**Product**
A magnetically levitated turbomolecular pump for the high-vacuum side of etch and deposition chambers.

**Who needs it and why**
- Makers of process tools. Oil vapour ruins wafers, and corrosive gas ruins ordinary pumps.
- The pump hangs upright under the chamber, inlet up, and runs for months without a stop.

**Targets**
- Nitrogen pumping speed: at least 1,500 l/s at the inlet.
- Ultimate pressure: 1e-6 Pa or lower.
- Backing pressure: up to 1 mbar.
- Height from inlet face to underside: at most 450 mm. Everything but hoses fits in a 500 mm circle round the axis.
- Mass: at most 75 kg.
- Outlet end of the gas path: held at 70 °C or more, so that by-products don't settle.
- No oil or grease in the vacuum.
- A power cut at full speed must not scrap the pump.
- Blades can be washed without opening the motor and bearing space.

**Loads**
- 200 N downward on the backing port.
- 100 N downward on either water connection.

**Environment**
- Chlorine and fluorine compounds in the gas.

**Must fit**
- Chamber: ISO-F 250 flange, 335 mm outside, twelve 11 mm holes on a 310 mm circle.
- Backing line: KF40, leaving at the side.
- Cooling water: 6 mm tube, 2 l/min, up to 4 bar, 15 to 30 °C.
- Dry nitrogen: 1/4 inch tube, 1.5 bar.
- A separate controller, which feeds 48 V, 24 V and up to 1,000 W at 230 V.

**Volume and making**
- 400 a year.
- Made by a machine shop for vacuum equipment.
- Dedicated press tools only for items needed by the thousand each year.
- Assembly by hand, by a small clean-room team.

---

**What the brief asks of the machine**

The inlet flange is fixed, so speed must come from open area and blade speed. A backing pressure of 1 mbar is too dense for blades alone. The gas path must be hot while motor and bearings stay cool. The rotor must also have somewhere safe to land when power fails.

**1. Open the inlet, then narrow the channel**

The throat is 252 mm and the top hub 130 mm, which leaves a ring of 366 cm². Nitrogen enters at 11.8 l/s per cm², so 1,500 l/s needs a capture share of 0.35. I expect 0.4, or about 1,700 l/s. A straight 170 mm hub would leave 272 cm² and about 1,280 l/s. The root therefore grows in steps, from 130 through 144 and 170 to 194 mm, as the gas gets denser.

Blade tips at 256 mm and 28,800 rpm run at π × 0.256 × 480 = 386 m/s, near nitrogen's mean speed of 470 m/s. There are eight rotor rows and seven stator rows. The upper ones are long and steep for speed, the lower ones short and at 20° for compression.

**2. Finish the compression by drag**

At 1 mbar a molecule travels about 0.07 mm between collisions, far less than the space between blades. More blade rows would stir the gas without compressing it. Instead a 194 mm skirt under the last row drags gas down eight fixed spiral grooves, 8 mm deep at the top and 2 mm at the outlet. They empty into a ring channel in the base, which leads to the side port.

The skirt runs 1 mm from the grooves. At speed its hoop stress is about ρv² = 2,810 × 279² = 219 MPa, so its radius grows 0.3 mm. At 130 °C heat adds 0.25 mm. A touchdown adds at most 0.25 mm, which leaves 0.2 mm. Loose spigots can take 0.16 mm of that, so the drag stator must be centred on the column as it is screwed down; creep has still to be worked out.

**3. Put the spindle inside the rotor**

A solid rotor above its spindle would take 230 mm of rotor, 269 mm of shaft and 24 mm of inlet: 523 mm against a limit of 450. I make the rotor a bell, with a fixed column of motor and bearings standing inside it. The height becomes 400 mm.

The rotor is one piece of aluminium 7075-T6. Separate discs would allow whole stator rings, but each joint could shift the balance. The price is that every stator row is split into two halves.

The rotor's spigot sits inside the steel shaft. Aluminium grows more than steel, so heat tightens the fit; an aluminium bore round the shaft would loosen. Two pins and an M16 bolt back up the joint.

**4. Hold five axes, and give the rotor a place to land**

- Two eight-pole magnets hold the shaft sideways across a 0.35 mm gap.
- Two ring magnets act on a thrust disc across 0.4 mm. At 0.8 T under the inner pole one pulls about 275 N; the rotor weighs about 120 N by estimate.
- Dry ball bearings stand 0.15 mm clear of the shaft. With 0.1 mm of travel on their rubber rings, the shaft stops after 0.25 mm, before it meets a pole.
- Along the axis it stops after 0.26 mm. The smallest gap between rows is about 1.2 mm.

The upper touchdown bearing has a 55 mm bore, and everything that stays on the shaft below the rotor passes through it. The balanced rotor goes in whole, less its thrust disc and nut.

**5. Keep the gas hot and the spindle cool**

A 750 W band heater surrounds the base, and a water loop lies in the column's flange. Between them is a 3 mm stainless ring. The ring alone would pass 15 × 0.0118 / 0.003 = 59 W/K, but its dry joints and the bonded tube resist more. I estimate 8 W/K overall, or about 520 W with the base at 80 °C and water at 15 °C.

Nitrogen enters the motor space through a fine orifice and leaves by a 0.75 mm gap between column and bell, which keeps process gas out. A second valve vents the pump. Both valves close without power.

**6. Bring the wires out without crossing anything that spins**

Leads run down four ducts, notched into the rims of the magnets and motor and drilled through the column's web, to one 41-pin glass-sealed feedthrough. The mains and 24 V circuits have separate rooms in a box under the base.

**Making 400 a year**

- Housing, base, column, spacers and drag stator: turned from aluminium 6061-T6. Their bores and seats open to an end.
- Rotor: turned, then milled on five axes. Each blade gap is open to a radial cutter.
- Stator halves: 14 per pump, or 5,600 a year in three patterns, which pays for press tools. They are 1 mm aluminium 5052-H32.
- Magnet cores and shaft targets: stamped and bonded laminations, for the same reason.
- Shaft: 42CrMo4, turned and ground. Its seats grow toward the top, so the parts slide on from below.
- Bought: motor, sensors, touchdown bearings, heater, valves, feedthrough, connectors, fittings, seals and screws.

**Assembly**

1. Bond sensors, magnets and motor into the column, feeding the leads down the ducts; fit the upper touchdown bearing.
2. Bond in the water tube. Add the heat break, base, heater and drag stator.
3. Build and balance the rotor with its thrust disc, then take disc and nut off.
4. Lower the rotor in. From below, fit the lower touchdown bearings, upper ring magnet, disc, nut and lower ring magnet.
5. Connect the feedthrough; fit the purge block and close the bottom.
6. Stack stator halves and spacers upward. Each spacer centres on the spigot below it.
7. Lay a rubber ring on the stack, lower the housing and screw it on from below.
8. Fit the backing port, valves, water connections and outside wiring.

**Check against the brief**

- Speed of 1,500 l/s: to be tested; estimate 1,700.
- 1e-6 Pa, and 1 mbar backing: to be tested.
- Height: met, 400 mm of 450. Circle: met, about 440 mm of 500, across the heater plug.
- Mass: met, under 75 kg. I rate the pump at 68 kg; its pieces add up to about 58 kg.
- Outlet end at 70 °C: to be tested. The heater fails to hold 70 °C if the joints pass more than 750 / 55 = 13.6 W/K, even before losses to the air. The port beyond has no heater and runs colder; a heated sleeve must be sized and added.
- 230 V power: met, 750 W of 1,000. The motor takes 48 V and the valves 24 V, as fed.
- 200 N on the backing port: met. At 42 mm from the joint it adds about 95 N to each upper M6 screw. Preload to half its yield, 20.1 × 205 / 2 = 2,060 N, keeps the joint shut.
- 100 N on a water connection: met. Each hose joins its union straight, 30.5 mm from the middle of the bracket's plate. The 36 mm wide bracket reaches 100 × 30.5 / (24.5 × 3² / 6) = 83 MPa beside its upper hole and about as much at its screws, against a yield of 205 at room temperature and about 155 at 100 °C. A tee on a 30 mm bracket would bring it to about 180 MPa, and a hose 31 mm to one side would twist the tee's 6 mm stem.
- No oil or grease: met; the touchdown bearings run dry.
- Power cut: to be tested. The touchdown bearings wear and need changing after a few full-speed landings.
- Washing: met. Housing and stator stack lift off with the spindle closed. The gap under the bell stays open, so the pump must be washed upright and not dipped.
- Corrosive gas: to be tested, with the purge running.
- Flange, hose and tube connections: met, with a 335 mm flange, twelve 11 mm holes on 310 mm, KF40, and 6 mm and 1/4 inch tube.
- Water: 4 bar is met, at 0.4 × 2 / 1 = 0.8 MPa in the tube against 205. Cooling by 2 l/min at 30 °C isn't shown; the heat of motor and magnets has to be worked out.
- Months without a stop: not shown before the rotor's creep is known.

**Weak spots, all open before release**

- Peak rotor stress is about 276 MPa by estimate and needs a spin test. A burst rotor must stay inside, and that need is missed so far: the energy that the housing wall must take, and the twist that its screws and the chamber's must carry, have still to be worked out. The model has nothing sized for it. Before release the housing and its screws must be proven to hold a burst at full speed, and the spin test must run at 130 °C on a rotor aged at that heat, where 7075-T6 softens, and last long enough to show its creep.
- The rotor has no temperature sensor, so the controller must limit the gas load by motor power. That limit has yet to be set by calculation.
- No inlet screen is fitted. The rotor bolt ends 13.7 mm below the flange face, which leaves room for one; the buyer must be asked whether to add it.
- Off the chamber, the pump stands on its bottom cover, which is 170 mm wide. It tips at about 570 × 85 / 400 = 121 N at the flange, just over a fifth of its weight; a cover no wider than the column's 124 mm end would let it go at 88 N. The socket box goes on past the cover's edge, which leaves no room for more. The pump must be moved by lifting eyes screwed into its flange rim. A stand to hold it upright must be added.
- Changing the touchdown bearings means taking off the housing and stator stack, opening the spindle from below, lifting the rotor out and balancing it again. Whether that suits the buyer isn't known yet.

design.py (build123d, millimetres) builds the pieces and their assembly, and ends with product, the parts list, where each made piece names the folder of its shop programs. Its other words: bodies: what moves as one, the first standing still; joins: how the copies of a body hold; joints: a tree, each at 0 in the pose drawn; loose: taken away before the rest moves; order: each copy with the way it comes from, and how far; show: about six seconds of the product at work; yearly: how many are made in a year; spec: the ratings, loads, sizes and flows of such a product; harnesses: wires and cables with their ends, holds and runs, cut to length. Part 1 of 3:

FILE: design.py
"""Magnetically levitated turbomolecular pump, DN250. Angles round the axis count from the foreline (-y)."""
from collections import namedtuple
from math import asin, cos, degrees, radians, sin, tan

from build123d import *


UP, DOWN = (Align.CENTER, Align.CENTER, Align.MIN), (Align.CENTER, Align.CENTER, Align.MAX)
PITCH = {3: 0.5, 4: 0.7, 5: 0.8, 6: 1, 8: 1.25, 16: 2}
CLEAR = {3: 3.4, 4: 4.5, 5: 5.5, 6: 6.6, 8: 9, 16: 17}
SLIP, CLOSE, SNUG, BOND = 0.16, 0.06, 0.02, 0.04  # play of a spigot, a close fit, a ground slide fit and a bonded ring
SHRINK, EDGE = 0.03, 0.6  # interference of a shrink fit; chamfer on housing and base
Turned = namedtuple("Turned", "z h outside bore")


def steps(z, *lengths):
    """Points (r, z) of a stepped face, from z upward: each (diameter, where it ends)."""
    starts = [z] + [top for _, top in lengths]
    return [(d / 2, at) for (d, top), start in zip(lengths, starts) for at in (start, top)]


def turned(outside, bore=None):
    """A half section on its own origin, and the level z at which it stands in the pump."""
    z, top = outside[0][1], outside[-1][1]
    return Turned(z, top - z, *([(r, at - z) for r, at in side] for side in (outside, bore or steps(z, (0, top)))))


def broken(piece, size):
    """The half section with its square outer edges chamfered."""
    def side(points, out):
        path = [Vector(p) for p in [(points[0][0] - out, points[0][1]), *points, (points[-1][0] - out, points[-1][1])]]
        for a, p, b in zip(path, path[1:], path[2:]):
            back, on, cut = (a - p).normalized(), (b - p).normalized(), min(size, (a - p).length * 0.8, (b - p).length * 0.8)
            yield from ((q.X, q.Y) for q in ([p + back * cut, p + on * cut] if p.X and out * on.cross(back).Z > 0.9 else [p]))
    return piece._replace(outside=list(side(piece.outside, 1)), bore=list(side(piece.bore, -1)))


def ring(outer, inner, h, z=0):
    return turned(steps(z, (outer, z + h)), steps(z, (inner, z + h)))


def circle(pcd, n, start=0):
    return [(pcd / 2 * cos(a), pcd / 2 * sin(a)) for a in (radians(start + 360 * k / n) for k in range(n))]


def above(points, z):
    return [Pos(x, y, z) for x, y in points]


def below(points, z):
    return [Pos(x, y, z) * Rot(180, 0, 0) for x, y in points]


def radial(angle, r, z):
    """A place whose z points away from the pump's axis, and whose y points up."""
    return Rot(0, 0, angle) * Pos(0, -r, z) * Rot(90, 0, 0)


# Levels above the floor
COVER_H, BASE_Z, HOUSING_Z, ROTOR_TOP, INLET_Z = 9, 90, 163, 376, 400

# Blade rows
TIP_D, ROW_GAP, BLADE_EDGE = 256, 1.5, 0.3
HUB_D, FIRST_H, FIRST_BLADES, FIRST_T, FIRST_ANGLES = 130, 22, 26, 2.5, (56, 40)  # angles at root and tip
Stage = namedtuple("Stage", "root angle blade_h blade_t blades vane_h vanes")  # vanes in each stator half
UPPER = Stage(144, 35, 13, 2.5, 32, 11, 18)
MIDDLE = Stage(170, 27, 9, 2, 40, 7, 23)
LOWER = Stage(194, 20, 6, 1.5, 44, 5, 25)
STAGES = [UPPER] * 3 + [MIDDLE] * 2 + [LOWER] * 3
CHANNEL_D, RIM_D, RIM_SEAT_D, STACK_D, STACK_PLAY = 259, 276, 276.4, 292, 0.4  # the housing stays clear of the stack, and presses it through a rubber ring
NEST, LIP, STACK_RING_D, STACK_RING_Z, STACK_RING_H = 3, 2.8, 267, 4, 3.2  # each spacer's lip goes round two halves and the spigot that they lie on
SHEET, INNER_RIM, SPOKE_W, SLIT, VANE_K, END_SPOKE = 1, 4, 2, 1, 0.38, 1.2  # the last in degrees
STATOR_ROWS, ROTOR_ROWS, level = [], [], ROTOR_TOP - FIRST_H
for over, under in zip(STAGES, STAGES[1:]):
    STATOR_ROWS.append((over, level := level - ROW_GAP - over.vane_h))
    ROTOR_ROWS.append((under, level := level - ROW_GAP - under.blade_h))
STACK_TOP, STACK_Z, ROWS_Z = STATOR_ROWS[0][1], STATOR_ROWS[-1][1], level


def spacer(shoulder, spigot_d, top):
    return turned(steps(-LIP, (STACK_D - STACK_PLAY, shoulder), (spigot_d, top)), steps(-LIP, (RIM_SEAT_D, SHEET), (CHANNEL_D, top)))


TIERS = {s: s.vane_h + s.blade_h + 2 * ROW_GAP for s in (UPPER, MIDDLE, LOWER)}
SPACERS = {s: spacer(h - NEST, RIM_SEAT_D - SLIP, h) for s, h in TIERS.items()}
TOP_SPACER = spacer(STACK_RING_Z, STACK_RING_D, STACK_RING_Z + STACK_RING_H - STACK_PLAY)

# Housing, with its ISO-F 250 inlet
FLANGE_D, FLANGE_H, RECESS_D, RECESS_H, THROAT_D, INLET_HOLES, INLET_HOLE_D = 335, 16, 261, 4.5, 252, circle(310, 12), 11
FACE_RING_D, FACE_RING_W, FACE_RING_H = 294, 1, 0.3
FOOT_D, FOOT_TOP, BARREL_D, FLARE_TOP, BAND_D, BAND_Z, BAND_TOP, NECK_D, NECK_Z = 342, 183, 312, 288, 325, 338.5, 349.5, 285, 372
RELIEF_D, RELIEF_H, RELIEF_TILT = 16, 0.3, 31
RELIEFS = [radial(30 * k, (BARREL_D + NECK_D) / 4, (BAND_TOP + NECK_Z) / 2 - HOUSING_Z) * Rot(-RELIEF_TILT, 0, 0) for k in range(12)]
EYES, EYE_TAP = [radial(a, FLANGE_D / 2, INLET_Z - FLANGE_H / 2 - HOUSING_Z) for a in (-75, 105)], (8, 14)  # for lifting eyes
HOUSING_BOLTS, HOUSING_TAP = [circle(319, 1, 60 if a == 75 else a)[0] for a in range(15, 360, 30)], (8, 21)  # one stands aside, so that a key passes the valves
LEAD_IN, SHOULDER_Z = [(STACK_D / 2 + 1, HOUSING_Z), (STACK_D / 2, HOUSING_Z + 4)], STACK_TOP + STACK_RING_Z + STACK_RING_H
HOUSING = turned(steps(HOUSING_Z, (FOOT_D, FOOT_TOP)) + steps(FLARE_TOP, (BARREL_D, BAND_Z), (BAND_D, BAND_TOP)) + [(BARREL_D / 2, BAND_TOP)]
                 + steps(NECK_Z, (NECK_D, INLET_Z - FLANGE_H), (FLANGE_D, INLET_Z)),
                 LEAD_IN + [(STACK_D / 2, SHOULDER_Z)] + steps(SHOULDER_Z, (CHANNEL_D, ROTOR_TOP + 2), (THROAT_D, INLET_Z - RECESS_H), (RECESS_D, INLET_Z)))
FACE_RING = ring(FACE_RING_D + FACE_RING_W, FACE_RING_D - FACE_RING_W, 1, HOUSING.h - FACE_RING_H)

# Foreline stub, KF40
STUB_Z, STUB_FLAT, STUB_L, STUB_D, STUB_BORE, STUB_FOOT_D, STUB_FOOT_H, STUB_FLATS = 135, 164, 42, 44.5, 39, 74, 6, 54
KF_D, KF_RIM, KF_RECESS_D, KF_RECESS_H, KF_BACK = 55, 3, 41.2, 2.5, 15
STUB_SPIGOT_D, STUB_SPIGOT_H, STUB_SEAL_D, SEAL_H = 43, 4, 49.6, 1.9
STUB_BOLTS = [(x, y) for x in (-26, 26) for y in (-17, 17)]
STUB_PLACE = radial(0, STUB_FLAT, STUB_Z)
STUB = turned(steps(-STUB_SPIGOT_H, (STUB_SPIGOT_D - SLIP, 0), (STUB_FOOT_D, STUB_FOOT_H), (STUB_D, STUB_L - KF_RIM - (KF_D - STUB_D) / 2 * tan(radians(KF_BACK))))
              + steps(STUB_L - KF_RIM, (KF_D, STUB_L)), steps(-STUB_SPIGOT_H, (STUB_BORE, STUB_L - KF_RECESS_H), (KF_RECESS_D, STUB_L)))

# Column: the spindle's housing, whose lower end shows as the pot
POT_D, POT_BORE, COVER_SEAL_D, COVER_BOLTS, COVER_SINK_D = 124, 97, 103.4, circle(113, 6), 9
COVER_D = 170  # the cover is also the pump's foot; the socket box just passes it from below
SEAT_Z, SEAT_H, SEAT_D, SPIGOT_D, SPIGOT_TOP, SEAT_BOLTS = 99, 12, 172, 110, 124, circle(160, 6)
WEB_Z, WEB_TOP, WEB_BORE, COLUMN_D, COLUMN_BORE, COLUMN_TOP, CAP_BOLTS = 106, 120, 60, 108, 90, 293, circle(99, 6)
TIE_BOLTS = [circle(84, 1, a)[0] for a in (100, 170, 290, 340)]  # they stand aside for the spindle plug, and let each yoke go in one way only
DUCT_R, DUCT_AS, DUCT_D, DUCT_SLOT = 42, range(45, 360, 90), 6.5, 7  # drilled in the web; below it open to the rim, so that the pieces slide past the leads
DUCTS = [circle(2 * DUCT_R, 1, a)[0] for a in DUCT_AS]
POT_FLAT, FEED_Z, FEED_D, FEED_W, FEED_T, FEED_SEAL_D, PAD_BOLT = 58.5, 30, 26, 40, 6, 29, 15.5
FEED_PLACE, FEED_BOLTS = radial(0, POT_FLAT, FEED_Z), [(x, y) for x in (-PAD_BOLT, PAD_BOLT) for y in (-PAD_BOLT, PAD_BOLT)]
FEED_PINS, FEED_PIN_L = [(2.4, 2.8, 3), (1, 7.5, 16), (1, 10.7, 22)], 7  # diameter, radius and count; the thick ones are the motor's
LATCH_D, LATCH_L, BARB, BARB_L = 25, 11, 0.35, 2  # the feedthrough's slit inner shell snaps into a groove round the plug
LATCH = turned(steps(0, (FEED_D - SLIP, LATCH_L)), [(LATCH_D / 2, 0), (LATCH_D / 2 - BARB, 0.8 * BARB_L)] + steps(BARB_L, (LATCH_D, LATCH_L)))
SPINDLE_PLUG = turned(steps(0, (LATCH_D - CLOSE, LATCH_L - BARB_L), (LATCH_D - 1, LATCH_L), (LATCH_D - CLOSE, 16)) + steps(22, (14, 24)), steps(0, (0, 20), (11, 24)))
SPINDLE_PLUG_PLACE = FEED_PLACE * Pos(0, 0, -FEED_T) * Rot(180, 0, 0)
COLUMN = turned(steps(COVER_H, (POT_D, SEAT_Z), (SEAT_D, SEAT_Z + SEAT_H), (SPIGOT_D - SLIP, SPIGOT_TOP), (COLUMN_D, COLUMN_TOP)),
                steps(COVER_H, (COVER_SEAL_D, COVER_H + SEAL_H), (POT_BORE, WEB_Z), (WEB_BORE, WEB_TOP), (COLUMN_BORE, COLUMN_TOP)))
COVER = turned(steps(0, (COVER_D, COVER_H), (POT_BORE - SLIP, COVER_H + 4)))
HEAT_BREAK = ring(SEAT_D, SPIGOT_D + 10.4, 3, SEAT_Z + SEAT_H)  # passes 8 W/K from the base to the water: a pumping load can leave, and the heater still holds 80 C

# Base
BASE_D, BOSS_TOP, GUTTER_D, GUTTER_BORE, GUTTER_Z, BOLT_SINK_D, BOLT_SINK_H = 338, 138, 228, 188, 113, 14, 11
BASE = turned(steps(BASE_Z, (BASE_D, HOUSING_Z)),
              steps(BASE_Z, (SEAT_D + 3, HEAT_BREAK.z + HEAT_BREAK.h), (SPIGOT_D, BOSS_TOP), (GUTTER_D, HOUSING_Z)))
GUTTER = ring(GUTTER_D, GUTTER_BORE, BOSS_TOP - GUTTER_Z, GUTTER_Z - BASE_Z)
BASE_GROOVE = ring(305.4, 296, 2.7, BASE.h - 2.7)

# Drag stage: a funnel, then eight right-handed grooves round the skirt, which get shallower toward the outlet
SKIRT_Z, SKIRT_WALL, DRAG_GAP, DRAG_GROOVES, DRAG_DEPTHS, DRAG_WIDTH, DRAG_TWIST = 146, 9, 1, 8, (2, 8), 32, 127  # the last two in degrees
FUNNEL_TOP, FUNNEL_H, DRAG_NECK_D, DRAG_BOLTS, DRAG_SINK_D, DRAG_SINK_H = ROWS_Z - ROW_GAP, 8, 210, circle(243, 6), 11, 11.5
DRAG_Z, DRAG_TOP, DRAG_BORE = SKIRT_Z - 1, FUNNEL_TOP - FUNNEL_H, LOWER.root + 2 * DRAG_GAP
DRAG = turned(steps(DRAG_Z, (DRAG_NECK_D, HOUSING_Z - 4), (GUTTER_D - SLIP, HOUSING_Z), (STACK_D - SLIP, STACK_Z - NEST), (RIM_SEAT_D - SLIP, STACK_Z)),
              steps(DRAG_Z, (DRAG_BORE, DRAG_TOP)) + [(DRAG_BORE / 2 + DRAG_DEPTHS[1] + 1, DRAG_TOP)] + steps(FUNNEL_TOP, (CHANNEL_D, STACK_Z)))

# Magnetic bearings and motor
RADIAL_GAP, AXIAL_GAP, TOUCH_GAP, TOUCH_END = 0.35, 0.4, 0.15, 0.2
TARGET_D, SENSOR_H, RING_H, RING_BORE, CORE_H, MOTOR_H, SLEEVE_H = 50, 10, 6, 84, 30, 66, 4
LOW_SEAT_D, TOP_SEAT_D = 37, 39  # stepped, so that each target is tight only where it sits
POLES, POLE_W, SLOT_D, COIL_R, COIL_L, COIL_T = 8, 9, 74, 26.5, 9, 4.5
NOTCH_R, NOTCH_WEB = 39.5, 2  # to the middle of a notch's round end, where the leads pass inside the spacers; the iron behind it
MODULE_D, TARGET_H = COLUMN_BORE - CLOSE, SENSOR_H + RING_H + CORE_H + 2
MOTOR_Z = WEB_TOP + SENSOR_H + 2 * RING_H + CORE_H
CORE_ZS = (MOTOR_Z - RING_H - CORE_H, MOTOR_Z + MOTOR_H + RING_H)
SENSOR_ZS = (WEB_TOP, CORE_ZS[1] + CORE_H + RING_H)
MODULES_TOP = SENSOR_ZS[1] + SENSOR_H
LOW_TARGET, TOP_TARGET = ring(TARGET_D, LOW_SEAT_D, TARGET_H, WEB_TOP), ring(TARGET_D, TOP_SEAT_D, TARGET_H, MODULES_TOP - TARGET_H)
SLEEVE_ZS = (TOP_TARGET.z - SLEEVE_H, WEB_TOP + TARGET_H, WEB_TOP - SLEEVE_H)
MODULE_RING, SLEEVE = ring(COLUMN_BORE - SLIP, RING_BORE, RING_H), ring(TARGET_D, LOW_SEAT_D + SHRINK + BOND, SLEEVE_H)
MAGNET = ring(TARGET_D, LOW_SEAT_D + SHRINK + BOND, MOTOR_H, MOTOR_Z)
COIL_PLACES = [Rot(0, 0, 360 * (k + 0.5) / POLES) * Pos(COIL_R, 0, CORE_H / 2) * Rot(0, 90, 0) for k in range(POLES)]

# Touchdown bearings (bore, outside, width) float in their damper rings, and the whole shaft passes through the upper one
TOP_BEARING, LOW_BEARING, TOP_BEARING_Z, LOW_BEARING_Z = (55, 72, 9), (25, 47, 12), COLUMN_TOP, 88
DAMPER_PLAY, END_FLOAT, DAMPER_W, DAMPER_H = 0.2, 0.06, 2.7, 1.55
PRELOAD_D, PRELOAD_H = 44.2, 1.2  # room for the rubber ring that presses the lower pair's outer rings together
CAP_TOP, PAIR_TOP, YOKE_D = TOP_BEARING_Z + TOP_BEARING[2] + END_FLOAT, LOW_BEARING_Z + 2 * LOW_BEARING[2], 95
TOP_DAMPER_Z, LOW_DAMPER_ZS = TOP_BEARING_Z + TOP_BEARING[2] / 2, (LOW_BEARING_Z + 6, LOW_BEARING_Z + 17)
CAP_Z = MODULES_TOP + 0.8
CAP = turned(steps(CAP_Z, (MODULE_D, COLUMN_TOP), (COLUMN_D, CAP_TOP)), steps(CAP_Z, (TOP_BEARING[1] - 5, TOP_BEARING_Z), (TOP_BEARING[1] + DAMPER_PLAY, CAP_TOP)))
RETAINER = ring(COLUMN_D - 1, TOP_BEARING[1] - 5, 3, CAP_TOP)
CARRIER = turned(steps(LOW_BEARING_Z, (YOKE_D, WEB_Z), (WEB_BORE - CLOSE, PAIR_TOP + 3)),
                 steps(LOW_BEARING_Z, (LOW_BEARING[1] + DAMPER_PLAY, PAIR_TOP + END_FLOAT), (PRELOAD_D, PAIR_TOP + PRELOAD_H), (LOW_BEARING[1] - 7, PAIR_TOP + 3)))

# Axial bearing
YOKE_H, YOKE_BORE, DISC_D, DISC_H, DISC_BORE, DISC_HUB_D, LEAD_SLOT, SENSOR_BOLTS = 18, 33, 72, 8, 20, 31, 3, circle(72, 2, 22.5)
DISC_HOLES, DISC_TAP = circle(53, 8), 5  # between the poles: for balancing weights, and for a puller
DISC_Z = LOW_BEARING_Z - YOKE_H - AXIAL_GAP - DISC_H
YOKE_RING = ring(YOKE_D, DISC_D + 2, DISC_H + 2 * AXIAL_GAP, DISC_Z - AXIAL_GAP)
YOKE = turned(steps(YOKE_RING.z - YOKE_H, (YOKE_D, YOKE_RING.z)),
              steps(YOKE_RING.z - YOKE_H, (LOW_BEARING[1] - 5, YOKE_RING.z - YOKE_H + 1), (YOKE_BORE, YOKE_RING.z)))
COIL_ROOM, AXIAL_COIL = ring(62, 44, 12.5, YOKE_H - 12.5), ring(61.2, 44.6, 12, YOKE_H - 12.5)
DUCT_LINER = ring(DUCT_D - 0.1, DUCT_D - 0.5, WEB_TOP - YOKE.z + 1, YOKE.z - 1)
LEAD_START = circle(58, 1, 45)[0]
YOKE_PLACES = (Pos(0, 0, YOKE.z), Pos(0, 0, LOW_BEARING_Z) * Rot(180, 0, 90))
BRIDGE_BOLTS, BRIDGE_SPAN, BRIDGE_H, BRIDGE_W, BRIDGE_T = circle(72, 2), 52, 10, 7.8, 1  # the leads' tie point under the lower yoke
FOOT_SEATS, FOOT_SEAT_W, FOOT_SEAT_H = list(zip(circle(BRIDGE_SPAN - BRIDGE_T, 2), BRIDGE_BOLTS)), 8, 1.5
TONGUE, TONGUE_HEAD = (5, 14), (9, 3)  # wide and long; the head keeps the tie on
DISC = turned(steps(DISC_Z, (DISC_D, DISC_Z + DISC_H), (DISC_HUB_D, LOW_BEARING_Z - TOUCH_END)), steps(DISC_Z, (DISC_BORE, LOW_BEARING_Z - TOUCH_END)))

# Shaft and the inside of the rotor
SHAFT_Z, SHAFT_TOP, NUT_D, NUT_H, THREAD_TOP, BOLT_THREAD, PINS = 49, 318, 17, 10, DISC_Z + 0.4, 24, circle(42, 2)
NUT_RELIEF_D, NUT_RELIEF = 15.4, 2
REGISTER_D, REGISTER_H = 22, 8  # the rotor's spigot sits in the shaft's end, so that heat and speed tighten it
TOP_JOURNAL, LOW_JOURNAL = TOP_BEARING[0] - 2 * TOUCH_GAP, LOW_BEARING[0] - 2 * TOUCH_GAP
SHAFT = turned(steps(SHAFT_Z, (NUT_D, THREAD_TOP), (NUT_RELIEF_D, THREAD_TOP + NUT_RELIEF), (DISC_BORE - SNUG, DISC.z + DISC.h), (LOW_JOURNAL, PAIR_TOP + TOUCH_END),
                     (DISC_HUB_D, SLEEVE_ZS[2]), (LOW_SEAT_D + SHRINK, TOP_TARGET.z), (TOP_SEAT_D + SHRINK, MODULES_TOP), (TARGET_D, MODULES_TOP + 2), (TOP_JOURNAL, SHAFT_TOP)),
               steps(SHAFT_Z, (0, SHAFT_TOP - REGISTER_H), (REGISTER_D, SHAFT_TOP)))
PIN_D, PIN_L, PIN_DEPTH, PIN_HOLE = 4, 16, 7, (4.2, 10)  # the pins find their holes before the spigot bites
CONE_TOP, BELL_D, ROOF_R, HUB_SPIGOT_D, HUB_SPIGOT_H = 258, COLUMN_D + 1.5, 10, REGISTER_D + SHRINK, REGISTER_H - 1  # purge gas sweeps the narrow gap round the column
BALANCE_D, BALANCE_H, BALANCE_BOSS_D, BALANCE_SPIGOT_D, BALANCE_HOLES = 98, 4, 30, 40, circle(78, 8)
CUP_Z, CUP_D, CUP_FLOOR = ROTOR_TOP - 12, 25, 5  # the bolt's head is sunk, clear of a screen in the centring ring
ROTOR = turned(steps(SKIRT_Z, *[(s.root, z + s.blade_h) for s, z in (ROTOR_ROWS[4], ROTOR_ROWS[2])], (UPPER.root, STACK_TOP + 4), (HUB_D, ROTOR_TOP)),
               steps(SKIRT_Z, (LOWER.root - 2 * SKIRT_WALL, DRAG_TOP)) + steps(CONE_TOP, (BELL_D, SHAFT_TOP),
               (HUB_SPIGOT_D, SHAFT_TOP - HUB_SPIGOT_H), (CLEAR[16], CUP_Z), (BALANCE_SPIGOT_D, ROTOR_TOP)))
BALANCE = turned(steps(CUP_Z, (BALANCE_SPIGOT_D - CLOSE, ROTOR_TOP + 0.2), (BALANCE_D, ROTOR_TOP + BALANCE_H), (BALANCE_BOSS_D, ROTOR_TOP + BALANCE_H + 1)),
                 steps(CUP_Z, (CLEAR[16], CUP_Z + CUP_FLOOR), (CUP_D, ROTOR_TOP + BALANCE_H + 1)))
BOLT_WASHER = ring(24, CLEAR[16], 1.3, CUP_Z + CUP_FLOOR)

# Cooling water: 6 mm tube and compression fittings
WATER_A, WATER_ZS, TUBE_D, TUBE_WALL, TUBE_END, TUBE_IN, UNION_L = 119, (63, 39), 6, 1, 118, 10, 48
LOOP_GROOVE = TUBE_D + 0.5
LOOP_R, LOOP_GAP, LOOP_RUN, LOOP_RELIEF, BEND_R, LEG_SLANT, LOOP_Z = 70, 20, 21, (60, 15), 12, 20, SEAT_Z + TUBE_D / 2
LEG_X = LOOP_R * sin(radians(LOOP_GAP)) - LOOP_RUN * cos(radians(LOOP_GAP))
LEG_R = LOOP_R * cos(radians(LOOP_GAP)) + LOOP_RUN * sin(radians(LOOP_GAP))
WATER_PLACES = [radial(WATER_A, 0, z) * Pos(x, 0, 0) for x, z in zip((-LEG_X, LEG_X), WATER_ZS)]
BRACKET_R, BRACKET_W, BRACKET_H, BRACKET_L, BRACKET_T, BRACKET_CORNER = 127, 36, 62, 28, 3, 6  # holds both unions by their bulkhead threads
BRACKET_FOOT, BRACKET_BOLTS, BULKHEAD_HOLE = (50, 14), [(-18, 21), (18, 21)], 11.5
BRACKET_PLACE = Rot(0, 0, WATER_A) * Pos(0, -BRACKET_R, BASE_Z)
BULKHEADS = [BRACKET_PLACE.inverse() * p * Pos(0, 0, BRACKET_R) for p in WATER_PLACES]
UNION_D, UNION_PITCH, UNION_NUT_L, FERRULE_L, LOCK_NUT_H = 11.1, 1.27, 12, 3, 3  # 7/16-20
UNION_SEAT, WATER_R = BRACKET_R - TUBE_END + TUBE_IN, TUBE_END - TUBE_IN + UNION_L  # the hoses join straight at WATER_R, so that they can't twist a fitting

# Purge and vent valves on their block
PURGE_Z, BLOCK_D, BLOCK_W, BLOCK_L, BLOCK_FOOT_D, BLOCK_FOOT_H = 70, 32, 22, 118, 39, 6
GALLERY_D, GALLERY_Y, PORT_D, PORT_X, BLOCK_SEAL_D, BLOCK_SEAL_H, BLOCK_BOLTS = 4, 3.5, 2.5, 4, 9, 1.5, [(-PAD_BOLT, 0), (PAD_BOLT, 0)]
G14_D, G14_PITCH, G14_CORE, G14_L = 13.157, 1.337, 11.8, 10  # G1/4
VALVE_AT, VALVE_H, VALVE_BODY, VALVE_L, VALVE_BOLTS = (74, 97), 25, 10, 39, [(-7.5, 8.5), (7.5, -8.5)]
PORTS = [(PORT_X, GALLERY_Y), (-PORT_X, -GALLERY_Y)]  # in, out
ORIFICE_L, ORIFICE_TAP = 4, (3, 5.5)  # in the valves' outlets
BLOCK = turned(steps(0, (BLOCK_FOOT_D, BLOCK_FOOT_H), (BLOCK_D, BLOCK_L)))
BLOCK_PLACE = radial(180, POT_FLAT, PURGE_Z)
VALVE_FACES = [Pos(-BLOCK_W / 2, 0, s) * Rot(0, -90, 0) for s in VALVE_AT]
VALVE_PORTS, VALVE_TAPS = [face * p for face in VALVE_FACES for p in above(PORTS, 0)], ([face * p for face in VALVE_FACES for p in above(VALVE_BOLTS, 0)], 3, 7)
GALLERY_IN, GALLERY_OUT = BLOCK_L - VALVE_AT[0] - PORT_X + 2, VALVE_AT[1] - PORT_X + 2

# Band heater, jacket, and plugs to EN 175301-803 (form A on the heater, form B on the valves)
HEATER_Z, HEATER_H, HEATER_T, HEATER_END, CRIMPS, JACKET_H, JACKET_T, JACKET_FROM, JACKET_ARC = 97.5, 50, 2.5, 17.5, 127, 51, 8, 45, 266
HEATER_R, HEATER_SCREW_Z, HEATER_SCREW_A, HEATER_BOSS = BASE_D / 2 + HEATER_T, 131, 21.5, 8
BOX_A, BOX_Z, BOX_W, BOX_H, BOX_OUT, INLET_L, LUG_AS, LUG_D, LUG_H = -36.5, 125, 48, 35, 34, 19, (26, 32.5), 13, 44
ANCHOR_END, ANCHOR_SCREW_A, ANCHOR_BOSS, LUG_OVER, TENSION_L = 16, 19, 3, 2.2, 30  # the band is open between the lugs, and a screw draws it toward its anchor
HEATER_SCREWS = [radial(a, HEATER_R, HEATER_SCREW_Z) for a in (-HEATER_SCREW_A, ANCHOR_SCREW_A)]
TENSIONER = radial(sum(LUG_AS) / 2, HEATER_R + LUG_D / 2 + 1, HEATER_H / 2) * Rot(0, -90, 0) * Pos(0, 0, 13)
BOX_PLACE, BOX_SCREWS = radial(BOX_A, HEATER_R, BOX_Z), [(-18, 0), (18, 0)]
PLUG_W, PLUG_H, GASKET_T, GASKET_FREE, GLAND_D, GLAND_L, GLAND_Z, PLUG_SINK = 28, 31, 1.5, 1.8, 16, 15, 20, 3
BLADE_L, BLADE_X, BLADE_Y = 11, {PLUG_W: 9, BLOCK_W: 5.5}, 9.5
TERMINALS, TERMINAL_TOP = [(6, -9), (6, 9), (-4, 0)], 8  # live, neutral and earth in the box
INLET_FACE = BOX_PLACE * Pos(-BOX_W / 2 - INLET_L, 0, BOX_OUT - PLUG_W / 2 - 1) * Rot(0, -90, 0)
COIL_FACE = Pos(0, -VALVE_H / 2, VALVE_L - PLUG_W / 2) * Rot(90, 0, 180)

# Under the base: a shut box with one room for the mains and one for 24 V and the probe
CASE_Y, CASE_XS, CASE_L, CASE_H, CASE_WALL, CASE_CORNER, CASE_BORED, PARTITION_X = -141, (-82, 19), 53, 38, 6, 3, 11, -38
ROOM_XS = [(CASE_XS[0] + CASE_WALL, PARTITION_X - CASE_WALL), (PARTITION_X + CASE_WALL, CASE_XS[1] - CASE_WALL)]
ROOM_L, ROOM_H, ROOM_CORNER, CASE_BOLTS = CASE_L - 2 * CASE_WALL, CASE_H - 4, 6.5, [(PARTITION_X, y) for y in (9, CASE_L - 9)]
SOCKET_X, SOCKET_DROP, SOCKET_HOLE, SOCKET_BOLTS = -63, 21, 19, [(x, y) for x in (-10.5, 10.5) for y in (-10.5, 10.5)]
SMALL_X, SMALL_D, ENTRY_D, ENTRY_PITCH, ENTRY_L, ENTRY_SEAL = 1, 16, 12, 1.5, 19, 8
CASE_PLACE = Pos(0, CASE_Y, BASE_Z)
SOCKET_FACE, SMALL_FACE = (Pos(x, 0, -SOCKET_DROP) * Rot(90, 0, 0) for x in (SOCKET_X, SMALL_X))
ENTRIES = [Pos(CASE_XS[0], 18, -SOCKET_DROP) * Rot(0, -90, 0), Pos(-24, 0, -13) * Rot(90, 0, 0),  # glands for the heater, the probe and the two valves
           *[Pos(CASE_XS[1], y, z) * Rot(0, 90, 0) for y, z in ((39, -13), (24, -27))]]
HEATER_CABLE_D, PROBE_CABLE_D, VALVE_CABLE_D, SLEEVED_D = 6.5, 3, 5, 10  # the last: both valve cables in their sleeve
SOCKET_BACK, SOCKET_PINS, SMALL_BACK, SMALL_PINS, CUP_L = 6, circle(10, 3), 10, circle(7, 6), 3  # solder cups behind the pins
PROBE_AT, PROBE_L, PROBE_HOLE, PROBE_TAIL = circle(270, 1, -150), 30, 3.2, 14
CLIP_W, CLIP_T, CLIP_GRIP, CLIP_ARM = 10, 1.2, 2.6, 8  # the last: from the cable's side to the screw
CLIP_AT, CLIP_AS = [(120, 18), (103, -69)], (188, 135)  # the valve cables' clips
POST_H, POST_AF, POST_THREAD = 20, 7, 8  # posts keep clips and cables off the hot base
PROBE_CLIP, CLIP_TAP = below([(PARTITION_X, CASE_L / 2)], -CASE_H), (4, 10)
EARTH_AT, EARTH_TAG, EARTH_WASHER, EARTH_TEETH = [(-52, CASE_Y + 39)], 0.8, ring(8.8, 5.1, 1.6), ring(10, 5.3, 0.8)  # on a bare spot inside the box
EARTH_BARREL = Pos(13, 0, 2) * Rot(0, 90, 0)
FILM_T = 0.2

# Ports and tapped holes (places, thread, depth) of base and column
PORT, FEED_PORT, PURGE_PORT = Pos(0, 0, -BASE_Z) * STUB_PLACE, Pos(0, 0, -COVER_H) * FEED_PLACE, Pos(0, 0, -COVER_H) * BLOCK_PLACE
PORT_BORES, POT_WALL, PAD_H = [(STUB_BORE, STUB_FLAT - GUTTER_BORE / 2 - 4), (STUB_SPIGOT_D, STUB_SPIGOT_H + 0.5), (STUB_SEAL_D, SEAL_H)], 16, BLOCK_FOOT_D + 1
BASE_TAPS = [([PORT * p for p in above(STUB_BOLTS, 0)], 6, 12), (below(SEAT_BOLTS, HEAT_BREAK.z + HEAT_BREAK.h - BASE_Z), 6, 12), (above(DRAG_BOLTS, BASE.h), 6, 14),
             ([Pos(0, 0, -BASE_Z) * p * Pos(0, 0, -HEATER_T) for p in HEATER_SCREWS], 5, 12), (below([(x, CASE_Y + y) for x, y in CASE_BOLTS], 0), 5, 14),
             ([Pos(0, 0, -BASE_Z) * BRACKET_PLACE * p for p in below(BRACKET_BOLTS, 0)] + below(EARTH_AT, 0), 5, 11), (below(CLIP_AT, 0), *CLIP_TAP), (below(PROBE_AT, 0), 8, 10)]
COLUMN_TAPS = [([PURGE_PORT * p for p in above(BLOCK_BOLTS, 0)] + [FEED_PORT * p for p in above(FEED_BOLTS, 0)], 4, 7.2), (below(COVER_BOLTS, 0), 4, 9), (above(CAP_BOLTS, COLUMN.h), 4, 15)]
SENSOR_TAP, BALANCE_TAP = (3, 7.5), (6, 10)


def section(piece, z=0):
    with BuildSketch(Plane.XZ.shift_origin((0, 0, z))) as half:
        Polygon(*piece.outside, *piece.bore[::-1], align=None)
    return half.sketch


def groove(room):
    revolve(section(room, room.z), Axis.Z, mode=Mode.SUBTRACT)


def hole(places, d, depth):
    with Locations(*places):
        Cylinder(d / 2, depth, align=DOWN, mode=Mode.SUBTRACT)


def core_depth(d, depth):
    return depth + 3 * PITCH[d]


def tapped(places, d, depth):
    hole(places, d, depth)
    hole(places, d - PITCH[d], core_depth(d, depth))


def damper_groove(bearing, z):
    return ring(bearing[1] + 2 * DAMPER_H, bearing[1], DAMPER_W, z - DAMPER_W / 2)


def notches(r, h):
    """Ways for the leads, from a round end at r out through the rim."""
    with BuildSketch(mode=Mode.PRIVATE) as ways, PolarLocations(r, len(DUCTS), DUCT_AS[0]):
        SlotCenterPoint((DUCT_SLOT, 0), (0, 0), DUCT_SLOT)
    extrude(ways.sketch, h, mode=Mode.SUBTRACT)


def make_turned(piece, holes=(), d=0):
    with BuildPart() as part:
        revolve(section(piece), Axis.Z)
        if holes:
            hole(above(holes, piece.h), d, piece.h)
    return part.part


def make_housing():
    with BuildPart() as part:
        revolve(section(broken(HOUSING, EDGE)), Axis.Z)
        groove(FACE_RING)
        hole(above(INLET_HOLES, HOUSING.h), INLET_HOLE_D, FLANGE_H)
        with BuildPart(mode=Mode.PRIVATE) as point:  # a drill's point leaves room for the end of each flange bolt
            revolve(section(Turned(0, 0, [(0, -RELIEF_H - RELIEF_D / 2 / tan(radians(59))), (RELIEF_D / 2, -RELIEF_H), (RELIEF_D / 2, 1)], [(0, 1)])), Axis.Z)
        with Locations(*RELIEFS):
            add(point.part, mode=Mode.SUBTRACT)
        tapped(EYES, *EYE_TAP)
        tapped(below(HOUSING_BOLTS, 0), *HOUSING_TAP)
    return part.part


def make_base():
    with BuildPart() as part:
        revolve(section(broken(BASE, EDGE)), Axis.Z)
        groove(GUTTER)
        groove(BASE_GROOVE)
        with Locations(PORT * Pos(0, -STUB_FLATS / 2 - 1)):
            Box(BASE_D, BASE.h, 10, align=(Align.CENTER, Align.MIN, Align.MIN), mode=Mode.SUBTRACT)
        for d, depth in PORT_BORES:
            hole([PORT], d, depth)
        hole(below(HOUSING_BOLTS, 0), CLEAR[8], BASE.h)
        hole(below(HOUSING_BOLTS, 0), BOLT_SINK_D, BOLT_SINK_H)
        for tap in BASE_TAPS:
            tapped(*tap)
        hole(below(PROBE_AT, 0), PROBE_HOLE, PROBE_L + 0.5)
    return part.part


def make_stub():
    with BuildPart() as part:
        revolve(section(STUB), Axis.Z)
        with GridLocations(0, STUB_FLATS + 20, 1, 2):
            Box(STUB_FOOT_D, 20, STUB_SPIGOT_H + STUB_FOOT_H, align=UP, mode=Mode.SUBTRACT)
        hole(above(STUB_BOLTS, STUB_SPIGOT_H + STUB_FOOT_H), CLEAR[6], STUB_FOOT_H)
    return part.part


def blade_section(r, h, angle, t):
    """Across a blade that points along +x. Its top edge leads, clockwise from above."""
    lean, half = h / 2 / tan(radians(angle)), t / 2 / sin(radians(angle))
    edge = lean + half - BLADE_EDGE / tan(radians(angle))
    with BuildSketch(Plane.YZ.offset(r)) as cut:
        Polygon((lean - half, 0), (edge, 0), (edge, BLADE_EDGE), (half - lean, h), (-edge, h), (-edge, h - BLADE_EDGE), align=None)
    return cut.sketch


def blade(root, tip, h, angles, t):
    with BuildPart() as part:
        loft([blade_section(r, h, angle, t) for r, angle in zip((root / 2 - 2, tip / 2), angles)], ruled=True)
        Cylinder(tip / 2 - 0.01, h, align=UP, mode=Mode.INTERSECT)
    return part.part


def make_rotor():
    rows = [(blade(HUB_D, TIP_D, FIRST_H, FIRST_ANGLES, FIRST_T), FIRST_BLADES, ROTOR_TOP - FIRST_H)]
    rows += [(blade(s.root, TIP_D, s.blade_h, (s.angle, s.angle), s.blade_t), s.blades, z) for s, z in ROTOR_ROWS]
    with BuildPart() as part:
        revolve(section(ROTOR), Axis.Z)
        fillet(part.edges().filter_by(GeomType.CIRCLE).filter_by(lambda edge: abs(edge.radius - BELL_D / 2) < 0.01).sort_by(Axis.Z)[-1], ROOF_R)
        hole(below(PINS, SHAFT_TOP - SKIRT_Z), *PIN_HOLE)
        tapped(above(BALANCE_HOLES, ROTOR.h), *BALANCE_TAP)  # for balancing weights
        for one, count, z in rows:  # without the fillets that the ball cutter leaves at their roots
            with Locations((0, 0, z - SKIRT_Z)), PolarLocations(0, count):
                add(one)
    return part.part


def vane_layout(stage):
    """In the flat, for a spoke along +x: the turn to the next spoke, the window between the two, the vane in it, and the bend's length."""
    pitch = (180 - 2 * END_SPOKE) / stage.vanes
    inner, outer, root = stage.root / 2 + ROW_GAP + INNER_RIM, CHANNEL_D / 2, SPOKE_W / 2 + SHEET / 2
    window = [Vector(x, SPOKE_W / 2) for x in (inner, outer)] + [Vector(x, -SPOKE_W / 2).rotate(Axis.Z, pitch) for x in (outer, inner)]
    vane = [Vector(x, root) for x in (inner + SLIT, outer - SLIT)] + [Vector(x, -SPOKE_W / 2 - SLIT).rotate(Axis.Z, pitch) for x in (outer - SLIT, inner + SLIT)]
    return pitch, window, vane, radians(stage.angle) * (1 + VANE_K) * SHEET


def make_stator_half(stage):
    pitch, window, (a, b, *tip), bend = vane_layout(stage)
    hinge = Axis((0, a.Y, 2 * SHEET), (1, 0, 0))
    with BuildPart() as vane:
        with BuildSketch(Plane.XZ.offset(-a.Y)) as root:
            Polygon((a.X, 0), (b.X, 0), (b.X, SHEET), (a.X, SHEET), align=None)
        extrude(amount=SHEET)
        revolve(root.sketch, hinge, stage.angle)
        with BuildSketch(mode=Mode.PRIVATE) as flat:
            Polygon(a, b, *[p - Vector(0, bend) for p in tip], align=None)
        extrude(flat.sketch.rotate(hinge, stage.angle), SHEET)
    with BuildPart() as part:
        revolve(section(ring(RIM_D, stage.root + 2 * ROW_GAP, SHEET)), Axis.Z, 180)
        with BuildSketch(), PolarLocations(0, stage.vanes, END_SPOKE, pitch * stage.vanes):
            Polygon(*window, align=None)
        extrude(amount=SHEET, mode=Mode.SUBTRACT)
        with PolarLocations(0, stage.vanes, END_SPOKE, pitch * stage.vanes):
            add(vane.part)
    return part.part


def make_drag_stator():
    length, floors = DRAG_TOP - DRAG_Z, [DRAG_BORE / 2 + depth for depth in DRAG_DEPTHS]
    with BuildSketch() as mouth:
        with BuildLine():
            outer = CenterArc((0, 0), floors[1] + 2, 0, DRAG_WIDTH)
            Polyline(outer @ 0, (outer @ 0) * 0.88, (outer @ 1) * 0.88, outer @ 1)
        make_face()
    with BuildPart() as spiral:
        add(Solid.extrude_linear_with_rotation(mouth.face(), (0, 0, 0), (0, 0, length), DRAG_TWIST))
        Cone(*floors, length, rotation=(0, 0, -90), align=UP, mode=Mode.INTERSECT)
    with BuildPart() as part:
        revolve(section(DRAG), Axis.Z)
        with PolarLocations(0, DRAG_GROOVES):
            add(spiral.part, mode=Mode.SUBTRACT)
        hole(above(DRAG_BOLTS, FUNNEL_TOP - DRAG_Z), CLEAR[6], FUNNEL_TOP - HOUSING_Z)
        hole(above(DRAG_BOLTS, FUNNEL_TOP - DRAG_Z), DRAG_SINK_D, DRAG_SINK_H)
    return part.part


def make_column():
    with BuildPart() as part:
        revolve(section(COLUMN), Axis.Z)
        with BuildSketch(Plane.XZ):  # the cooling loop's groove
            with Locations((LOOP_R, SEAT_Z - COVER_H)):
                SlotOverall(2 * TUBE_D, LOOP_GROOVE, rotation=90)
        revolve(axis=Axis.Z, mode=Mode.SUBTRACT)
        with BuildSketch(Location((0, 0, SEAT_Z - COVER_H), WATER_A)), Locations((0, -LOOP_R)):
            SlotOverall(*LOOP_RELIEF)
        extrude(amount=TUBE_D, mode=Mode.SUBTRACT)
        with Locations(FEED_PORT):
            Box(POT_D, 2 * (FEED_Z - COVER_H), 10, align=UP, mode=Mode.SUBTRACT)
        with Locations(PURGE_PORT):
            Box(POT_D, PAD_H, 10, align=UP, mode=Mode.SUBTRACT)
        hole([FEED_PORT], FEED_D, POT_WALL)
        hole([PURGE_PORT * Pos(0, -GALLERY_Y)], GALLERY_D, POT_WALL)
        hole(below(SEAT_BOLTS, SEAT_Z - COVER_H), CLEAR[6], SEAT_H)
        hole(below(TIE_BOLTS, WEB_Z - COVER_H), 5, WEB_TOP - WEB_Z)
        hole(below(DUCTS, WEB_Z - COVER_H), DUCT_D, WEB_TOP - WEB_Z + 1)
        for tap in COLUMN_TAPS:
            tapped(*tap)
    return part.part


def make_cover():
    with BuildPart() as part:
        revolve(section(COVER), Axis.Z)
        with Locations(*below(COVER_BOLTS, 0)):
            CounterSinkHole(CLEAR[4] / 2, COVER_SINK_D / 2, COVER_H, 90)
    return part.part


def make_cap():
    with BuildPart() as part:
        revolve(section(CAP), Axis.Z)
        groove(damper_groove(TOP_BEARING, TOP_DAMPER_Z - CAP.z))
        hole(above(CAP_BOLTS, CAP.h), CLEAR[4], CAP_TOP - COLUMN_TOP)
    return part.part


def make_carrier():
    with BuildPart() as part:
        revolve(section(CARRIER), Axis.Z)
        for z in LOW_DAMPER_ZS:
            groove(damper_groove(LOW_BEARING, z - CARRIER.z))
        hole(below(TIE_BOLTS, 0), CLEAR[5], WEB_Z - CARRIER.z)
        notches(DUCT_R, WEB_Z - CARRIER.z)
    return part.part


def make_yoke():
    with BuildPart() as part:
        revolve(section(YOKE), Axis.Z)
        groove(COIL_ROOM)
        hole(above(TIE_BOLTS, YOKE_H), CLEAR[5], YOKE_H)
        notches(DUCT_R, YOKE_H)
        with BuildSketch(Plane.XY.offset(YOKE_H)):  # the way out for the coil's leads
            SlotCenterPoint((Vector(DUCTS[0]) + Vector(LEAD_START)) / 2, LEAD_START, LEAD_SLOT)
        extrude(amount=-LEAD_SLOT, mode=Mode.SUBTRACT)
        with BuildSketch():  # seats for the lead bridge's feet
            for heel, toe in FOOT_SEATS:
                SlotCenterPoint((Vector(heel) + Vector(toe)) / 2, toe, FOOT_SEAT_W)
        extrude(amount=FOOT_SEAT_H, mode=Mode.SUBTRACT)
        tapped(below(SENSOR_BOLTS + BRIDGE_BOLTS, 0), *SENSOR_TAP)
    return part.part


def make_yoke_spacer():
    with BuildPart() as part:
        add(make_turned(YOKE_RING, TIE_BOLTS, CLEAR[5]))
        notches(DUCT_R, YOKE_RING.h)
    return part.part


def tongue():
    with BuildSketch() as tab:
        Rectangle(*TONGUE, align=(Align.CENTER, Align.MAX))
        with Locations((0, -TONGUE[1])):
            SlotOverall(*TONGUE_HEAD)
    return tab.sketch


def make_bridge():
    """A hat of strip under the axial sensor; the harness is tied along its tongue."""
    half = [(BRIDGE_BOLTS[0][0] + BRIDGE_W / 2, -BRIDGE_T / 2), (BRIDGE_SPAN / 2, -BRIDGE_T / 2), (BRIDGE_SPAN / 2, BRIDGE_T / 2 - BRIDGE_H)]
    with BuildPart() as part:
        with BuildLine(Plane.XZ) as path:
            FilletPolyline(*half, *[(-x, z) for x, z in half[::-1]], radius=1.5 * BRIDGE_T)
        with BuildSketch(Plane.YZ.offset(half[0][0])):
            Rectangle(BRIDGE_W, BRIDGE_T, align=(Align.CENTER, Align.MAX))
        sweep(path=path.line)
        with BuildSketch():
            SlotCenterPoint((0, 0), BRIDGE_BOLTS[0], BRIDGE_W)
        extrude(amount=-BRIDGE_H, mode=Mode.INTERSECT)
        extrude(Pos(0, 0, -BRIDGE_H) * tongue(), BRIDGE_T)
        hole(above(BRIDGE_BOLTS, 0), CLEAR[3], BRIDGE_T)
    return part.part


def make_shaft():
    with BuildPart() as part:
        revolve(section(SHAFT), Axis.Z)
        tapped([Pos(0, 0, SHAFT.h - REGISTER_H)], 16, BOLT_THREAD)
        hole(above(PINS, SHAFT.h), PIN_D, PIN_DEPTH)
    return part.part

def make_core(stock=0):
    with BuildPart() as part:
        with BuildSketch():
            Circle(MODULE_D / 2 + stock)
            Circle(SLOT_D / 2, mode=Mode.SUBTRACT)
            with PolarLocations(SLOT_D / 2 - 6, POLES, 180 / POLES):
                Rectangle(16, POLE_W)
            with PolarLocations(NOTCH_R, len(DUCTS), DUCT_AS[0]):
                Circle(DUCT_SLOT / 2 + NOTCH_WEB)
            Circle(MODULE_D / 2 + stock, mode=Mode.INTERSECT)
            Circle(TARGET_D / 2 + RADIAL_GAP - stock, mode=Mode.SUBTRACT)
        extrude(amount=CORE_H)
        notches(NOTCH_R, CORE_H)
    return part.part


def make_radial_coil():
    with BuildPart() as part:
        with BuildSketch():
            RectangleRounded(CORE_H + 2 * COIL_T, POLE_W + 2 * COIL_T, COIL_T)
            Rectangle(CORE_H + 0.6, POLE_W + 0.3, mode=Mode.SUBTRACT)
        extrude(amount=COIL_L)
    return part.part


def tube_path():
    """The loop lies round z on z = 0; its legs slant down and end toward -y."""
    with BuildLine() as path:
        loop = CenterArc((0, 0), LOOP_R, LOOP_GAP - 90, 360 - 2 * LOOP_GAP)
        for start, x, z in zip((loop @ 1, loop @ 0), (-LEG_X, LEG_X), WATER_ZS):
            knee = (x, -LEG_R - (LOOP_Z - z) * tan(radians(LEG_SLANT)), z - LOOP_Z)
            FilletPolyline(start, (x, -LEG_R, 0), knee, (x, -TUBE_END, z - LOOP_Z), radius=BEND_R)
    return path.wire()


def make_cooling_tube():
    path = tube_path()
    with BuildPart() as part:
        with BuildSketch(Plane(path @ 0, z_dir=path % 0)):
            Circle(TUBE_D / 2)
            Circle(TUBE_D / 2 - TUBE_WALL, mode=Mode.SUBTRACT)
        sweep(path=path)
    return part.part


def make_block():
    with BuildPart() as part:
        revolve(section(BLOCK), Axis.Z)
        with Locations((0, 0, BLOCK_FOOT_H)), GridLocations(2 * BLOCK_W, 0, 2, 1):
            Box(BLOCK_W, BLOCK_D, BLOCK_L, align=UP, mode=Mode.SUBTRACT)
        hole(below(BLOCK_BOLTS, 0), CLEAR[4], BLOCK_FOOT_H)
        hole(below([(0, -GALLERY_Y)], 0), BLOCK_SEAL_D, BLOCK_SEAL_H)
        hole(below([(0, -GALLERY_Y)], 0), GALLERY_D, GALLERY_OUT)
        hole([Pos(0, 0, BLOCK_L)], G14_D, G14_L)
        hole([Pos(0, 0, BLOCK_L)], G14_CORE, G14_L + 4)
        hole([Pos(0, GALLERY_Y, BLOCK_L)], GALLERY_D, GALLERY_IN)
        hole(VALVE_PORTS, PORT_D, BLOCK_W / 2)
        tapped(*VALVE_TAPS)
        hole(VALVE_PORTS[1::2], *ORIFICE_TAP)
    return part.part


def make_bracket():
    with BuildPart() as part:
        with BuildSketch(Plane.YZ) as side:
            Polygon((0, 0), (0, -BRACKET_H), (BRACKET_T, -BRACKET_H), (BRACKET_T, -BRACKET_T), (BRACKET_L, -BRACKET_T), (BRACKET_L, 0), align=None)
            fillet(side.vertices().sort_by_distance((0, 0, 0))[1], BRACKET_T)
            fillet(side.vertices().sort_by_distance((0, 0, 0))[0], 2 * BRACKET_T)
        extrude(amount=BRACKET_W / 2, both=True)
        fillet(part.edges().filter_by(Axis.Y).group_by(Axis.Z)[0], BRACKET_CORNER)
        with BuildSketch(), Locations((0, BRACKET_L - BRACKET_FOOT[1] / 2)):
            RectangleRounded(*BRACKET_FOOT, BRACKET_CORNER)
        extrude(amount=-BRACKET_T)
        hole(above(BRACKET_BOLTS, 0), CLEAR[5], BRACKET_T)
        hole(BULKHEADS, BULKHEAD_HOLE, BRACKET_T)
    return part.part


def make_socket_box():
    with BuildPart() as part:
        for (left, right), deep, corner, h, mode in [(CASE_XS, CASE_L, CASE_CORNER, CASE_H, Mode.ADD), *[(xs, ROOM_L, ROOM_CORNER, ROOM_H, Mode.SUBTRACT) for xs in ROOM_XS]]:
            with BuildSketch(), Locations(((left + right) / 2, CASE_L / 2)):
                RectangleRounded(right - left, deep, corner)
            extrude(amount=-h, mode=mode)
        hole(above(CASE_BOLTS, 0), CLEAR[5], CASE_H)
        hole([SOCKET_FACE], SOCKET_HOLE, CASE_BORED)
        hole([SOCKET_FACE * p for p in above(SOCKET_BOLTS, 0)], 3, CASE_BORED)
        hole([SMALL_FACE], SMALL_D, CASE_BORED)
        hole(ENTRIES, ENTRY_D, CASE_BORED)
        tapped(PROBE_CLIP, *CLIP_TAP)
    return part.part


def make_jacket():
    with BuildPart() as part:
        revolve(section(ring(2 * (HEATER_R + JACKET_T), 2 * HEATER_R, JACKET_H)), Axis.Z, JACKET_ARC)
    return part.part


# Bought parts
def hexagon(af, z, h, mode=Mode.ADD):
    with BuildPart() as nut:
        with BuildSketch(Plane.XY.offset(z)):
            RegularPolygon(af / 2, 6, major_radius=False)
        extrude(amount=h)
        if mode == Mode.ADD:
            revolve(section(Turned(0, 0, [(af * 0.49, 0), (af * 0.6, af * 0.06), (af * 0.6, h - af * 0.06), (af * 0.49, h)], [(0, 0), (0, h)]), z), Axis.Z, mode=Mode.INTERSECT)
    add(nut.part, mode=mode)


def rod(d, z, top):
    with Locations((0, 0, z)):
        Cylinder(d / 2, top - z, align=UP)


def make_cap_screw(d, length, vent=0):
    head, key = {4: (7, 3), 5: (8.5, 4), 6: (10, 5), 8: (13, 6), 16: (24, 14)}[d]
    with BuildPart() as part:
        rod(head, 0, d)
        chamfer(part.edges().sort_by(Axis.Z)[-1], d / 10)
        rod(d, -length, 0)
        hexagon(key, 0.45 * d, d, Mode.SUBTRACT)
        if vent:  # frees the air under the tip and round the shank
            hole([Pos(0, 0, d)], vent, d + length)
            hole([radial(0, d, -d / 2)], 0.8 * vent, 2 * d)
    return part.part


def make_sunk_screw():
    with BuildPart() as part:
        Cone(2, 4.48, 2.48, align=DOWN)
        rod(4, -16, -1)
        hexagon(2.5, -1.8, 2, Mode.SUBTRACT)
    return part.part


def make_pan_screw(length):
    with BuildPart() as part:
        rod(5.6, 0, 2.4)
        fillet(part.edges().sort_by(Axis.Z)[-1], 1.3)
        rod(3, -length, 0)
        with Locations((0, 0, 1)), PolarLocations(0, 2, 0, 180):
            Box(3, 0.7, 2, align=UP, mode=Mode.SUBTRACT)
    return part.part


def make_pin():
    with BuildPart() as part:
        rod(PIN_D, 0, PIN_L)
        chamfer(part.edges().filter_by(GeomType.CIRCLE), 0.4)
    return part.part


def make_o_ring(bore, cord):
    return Torus((bore + cord) / 2, cord / 2)


def make_bearing(bore, outer, width):
    mean, depth = (bore + outer) / 4, (outer - bore) / 2
    with BuildPart() as part:
        with BuildSketch(Plane.XZ) as half, Locations((mean, width / 2)):
            Rectangle(depth, width)
            chamfer(half.vertices(), 0.4)
            Rectangle(0.36 * depth, width, mode=Mode.SUBTRACT)
            Circle(0.3 * depth)  # the row of balls is one ring
        revolve(axis=Axis.Z)
    return part.part


def make_module(bore, h):
    """A potted ring, with notches for its own leads and those of its neighbours: a sensor, or the motor's stator."""
    with BuildPart() as part:
        revolve(section(ring(MODULE_D, bore, h)), Axis.Z)
        notches(NOTCH_R, h)
    return part.part


def make_liner():
    """Slit toward -x, where the leads of an axial coil come in."""
    with BuildPart() as part:
        revolve(section(DUCT_LINER).rotate(Axis.Z, -155), Axis.Z, 310)
    return part.part


def make_lock_nut():
    with BuildPart() as part:
        revolve(section(ring(28, NUT_D, NUT_H)), Axis.Z)
        with PolarLocations(14, 3):
            Box(4, 4, NUT_H, align=UP, mode=Mode.SUBTRACT)
    return part.part


def make_axial_sensor():
    with BuildPart() as part:
        with BuildSketch():
            SlotCenterPoint((0, 0), SENSOR_BOLTS[0], 10)
            Circle(12)
        extrude(amount=-3)
        rod(16, 0, SHAFT_Z - YOKE.z - 2 * AXIAL_GAP)
        hole(above(SENSOR_BOLTS, 0), CLEAR[3], 3)
    return part.part


def feed_pins(z, mode=Mode.ADD):
    for d, r, count in FEED_PINS:
        with Locations((0, 0, z)), PolarLocations(r, count):
            Cylinder(d / 2, FEED_PIN_L, align=UP, mode=mode)


def make_feedthrough():
    with BuildPart() as part:
        with BuildSketch():
            RectangleRounded(FEED_W, FEED_W, 4)
        extrude(amount=FEED_T)
        rod(FEED_D - SLIP, -FEED_T, 0)
        rod(30, FEED_T, 24)
        groove(ring(FEED_SEAL_D + 6.6, FEED_SEAL_D, SEAL_H))
        hole(above(FEED_BOLTS, FEED_T), CLEAR[4], FEED_T)
        hole([Pos(0, 0, 24)], 26, 12)
        revolve(section(LATCH, -FEED_T - LATCH_L), Axis.Z)
        with Locations((0, 0, -FEED_T)), PolarLocations(LATCH_D / 2, 8):
            Box(3, 1, LATCH_L, align=DOWN, mode=Mode.SUBTRACT)
        feed_pins(12)
        feed_pins(-FEED_T - FEED_PIN_L)
    return part.part


def make_spindle_plug():
    with BuildPart() as part:
        revolve(section(SPINDLE_PLUG), Axis.Z)
        feed_pins(0, Mode.SUBTRACT)
    return part.part


def strap(start, end, lug, screw, boss):
    """An arc of the band, with an eye round a barrel bolt, and a boss for the screw into the base."""
    screw = Pos(0, 0, -HEATER_Z) * screw
    with BuildPart() as part:
        revolve(section(ring(2 * HEATER_R, BASE_D, HEATER_H)).rotate(Axis.Z, start - 90), Axis.Z, end - start)
        with Locations(radial(lug, HEATER_R - 1, HEATER_H / 2)):
            Box(LUG_D, LUG_H, LUG_D / 2 + 2, align=UP)
            with Locations(Pos(0, 0, LUG_D / 2 + 2) * Rot(-90, 0, 0)):
                Cylinder(LUG_D / 2, LUG_H)
                hexagon(10, LUG_H / 2, 4)
        with Locations(screw * Pos(0, 0, -1)):
            Cylinder(4.5, boss + 1, align=UP)
        hole([screw * Pos(0, 0, boss)], CLEAR[5], boss + 4)
    return part.part
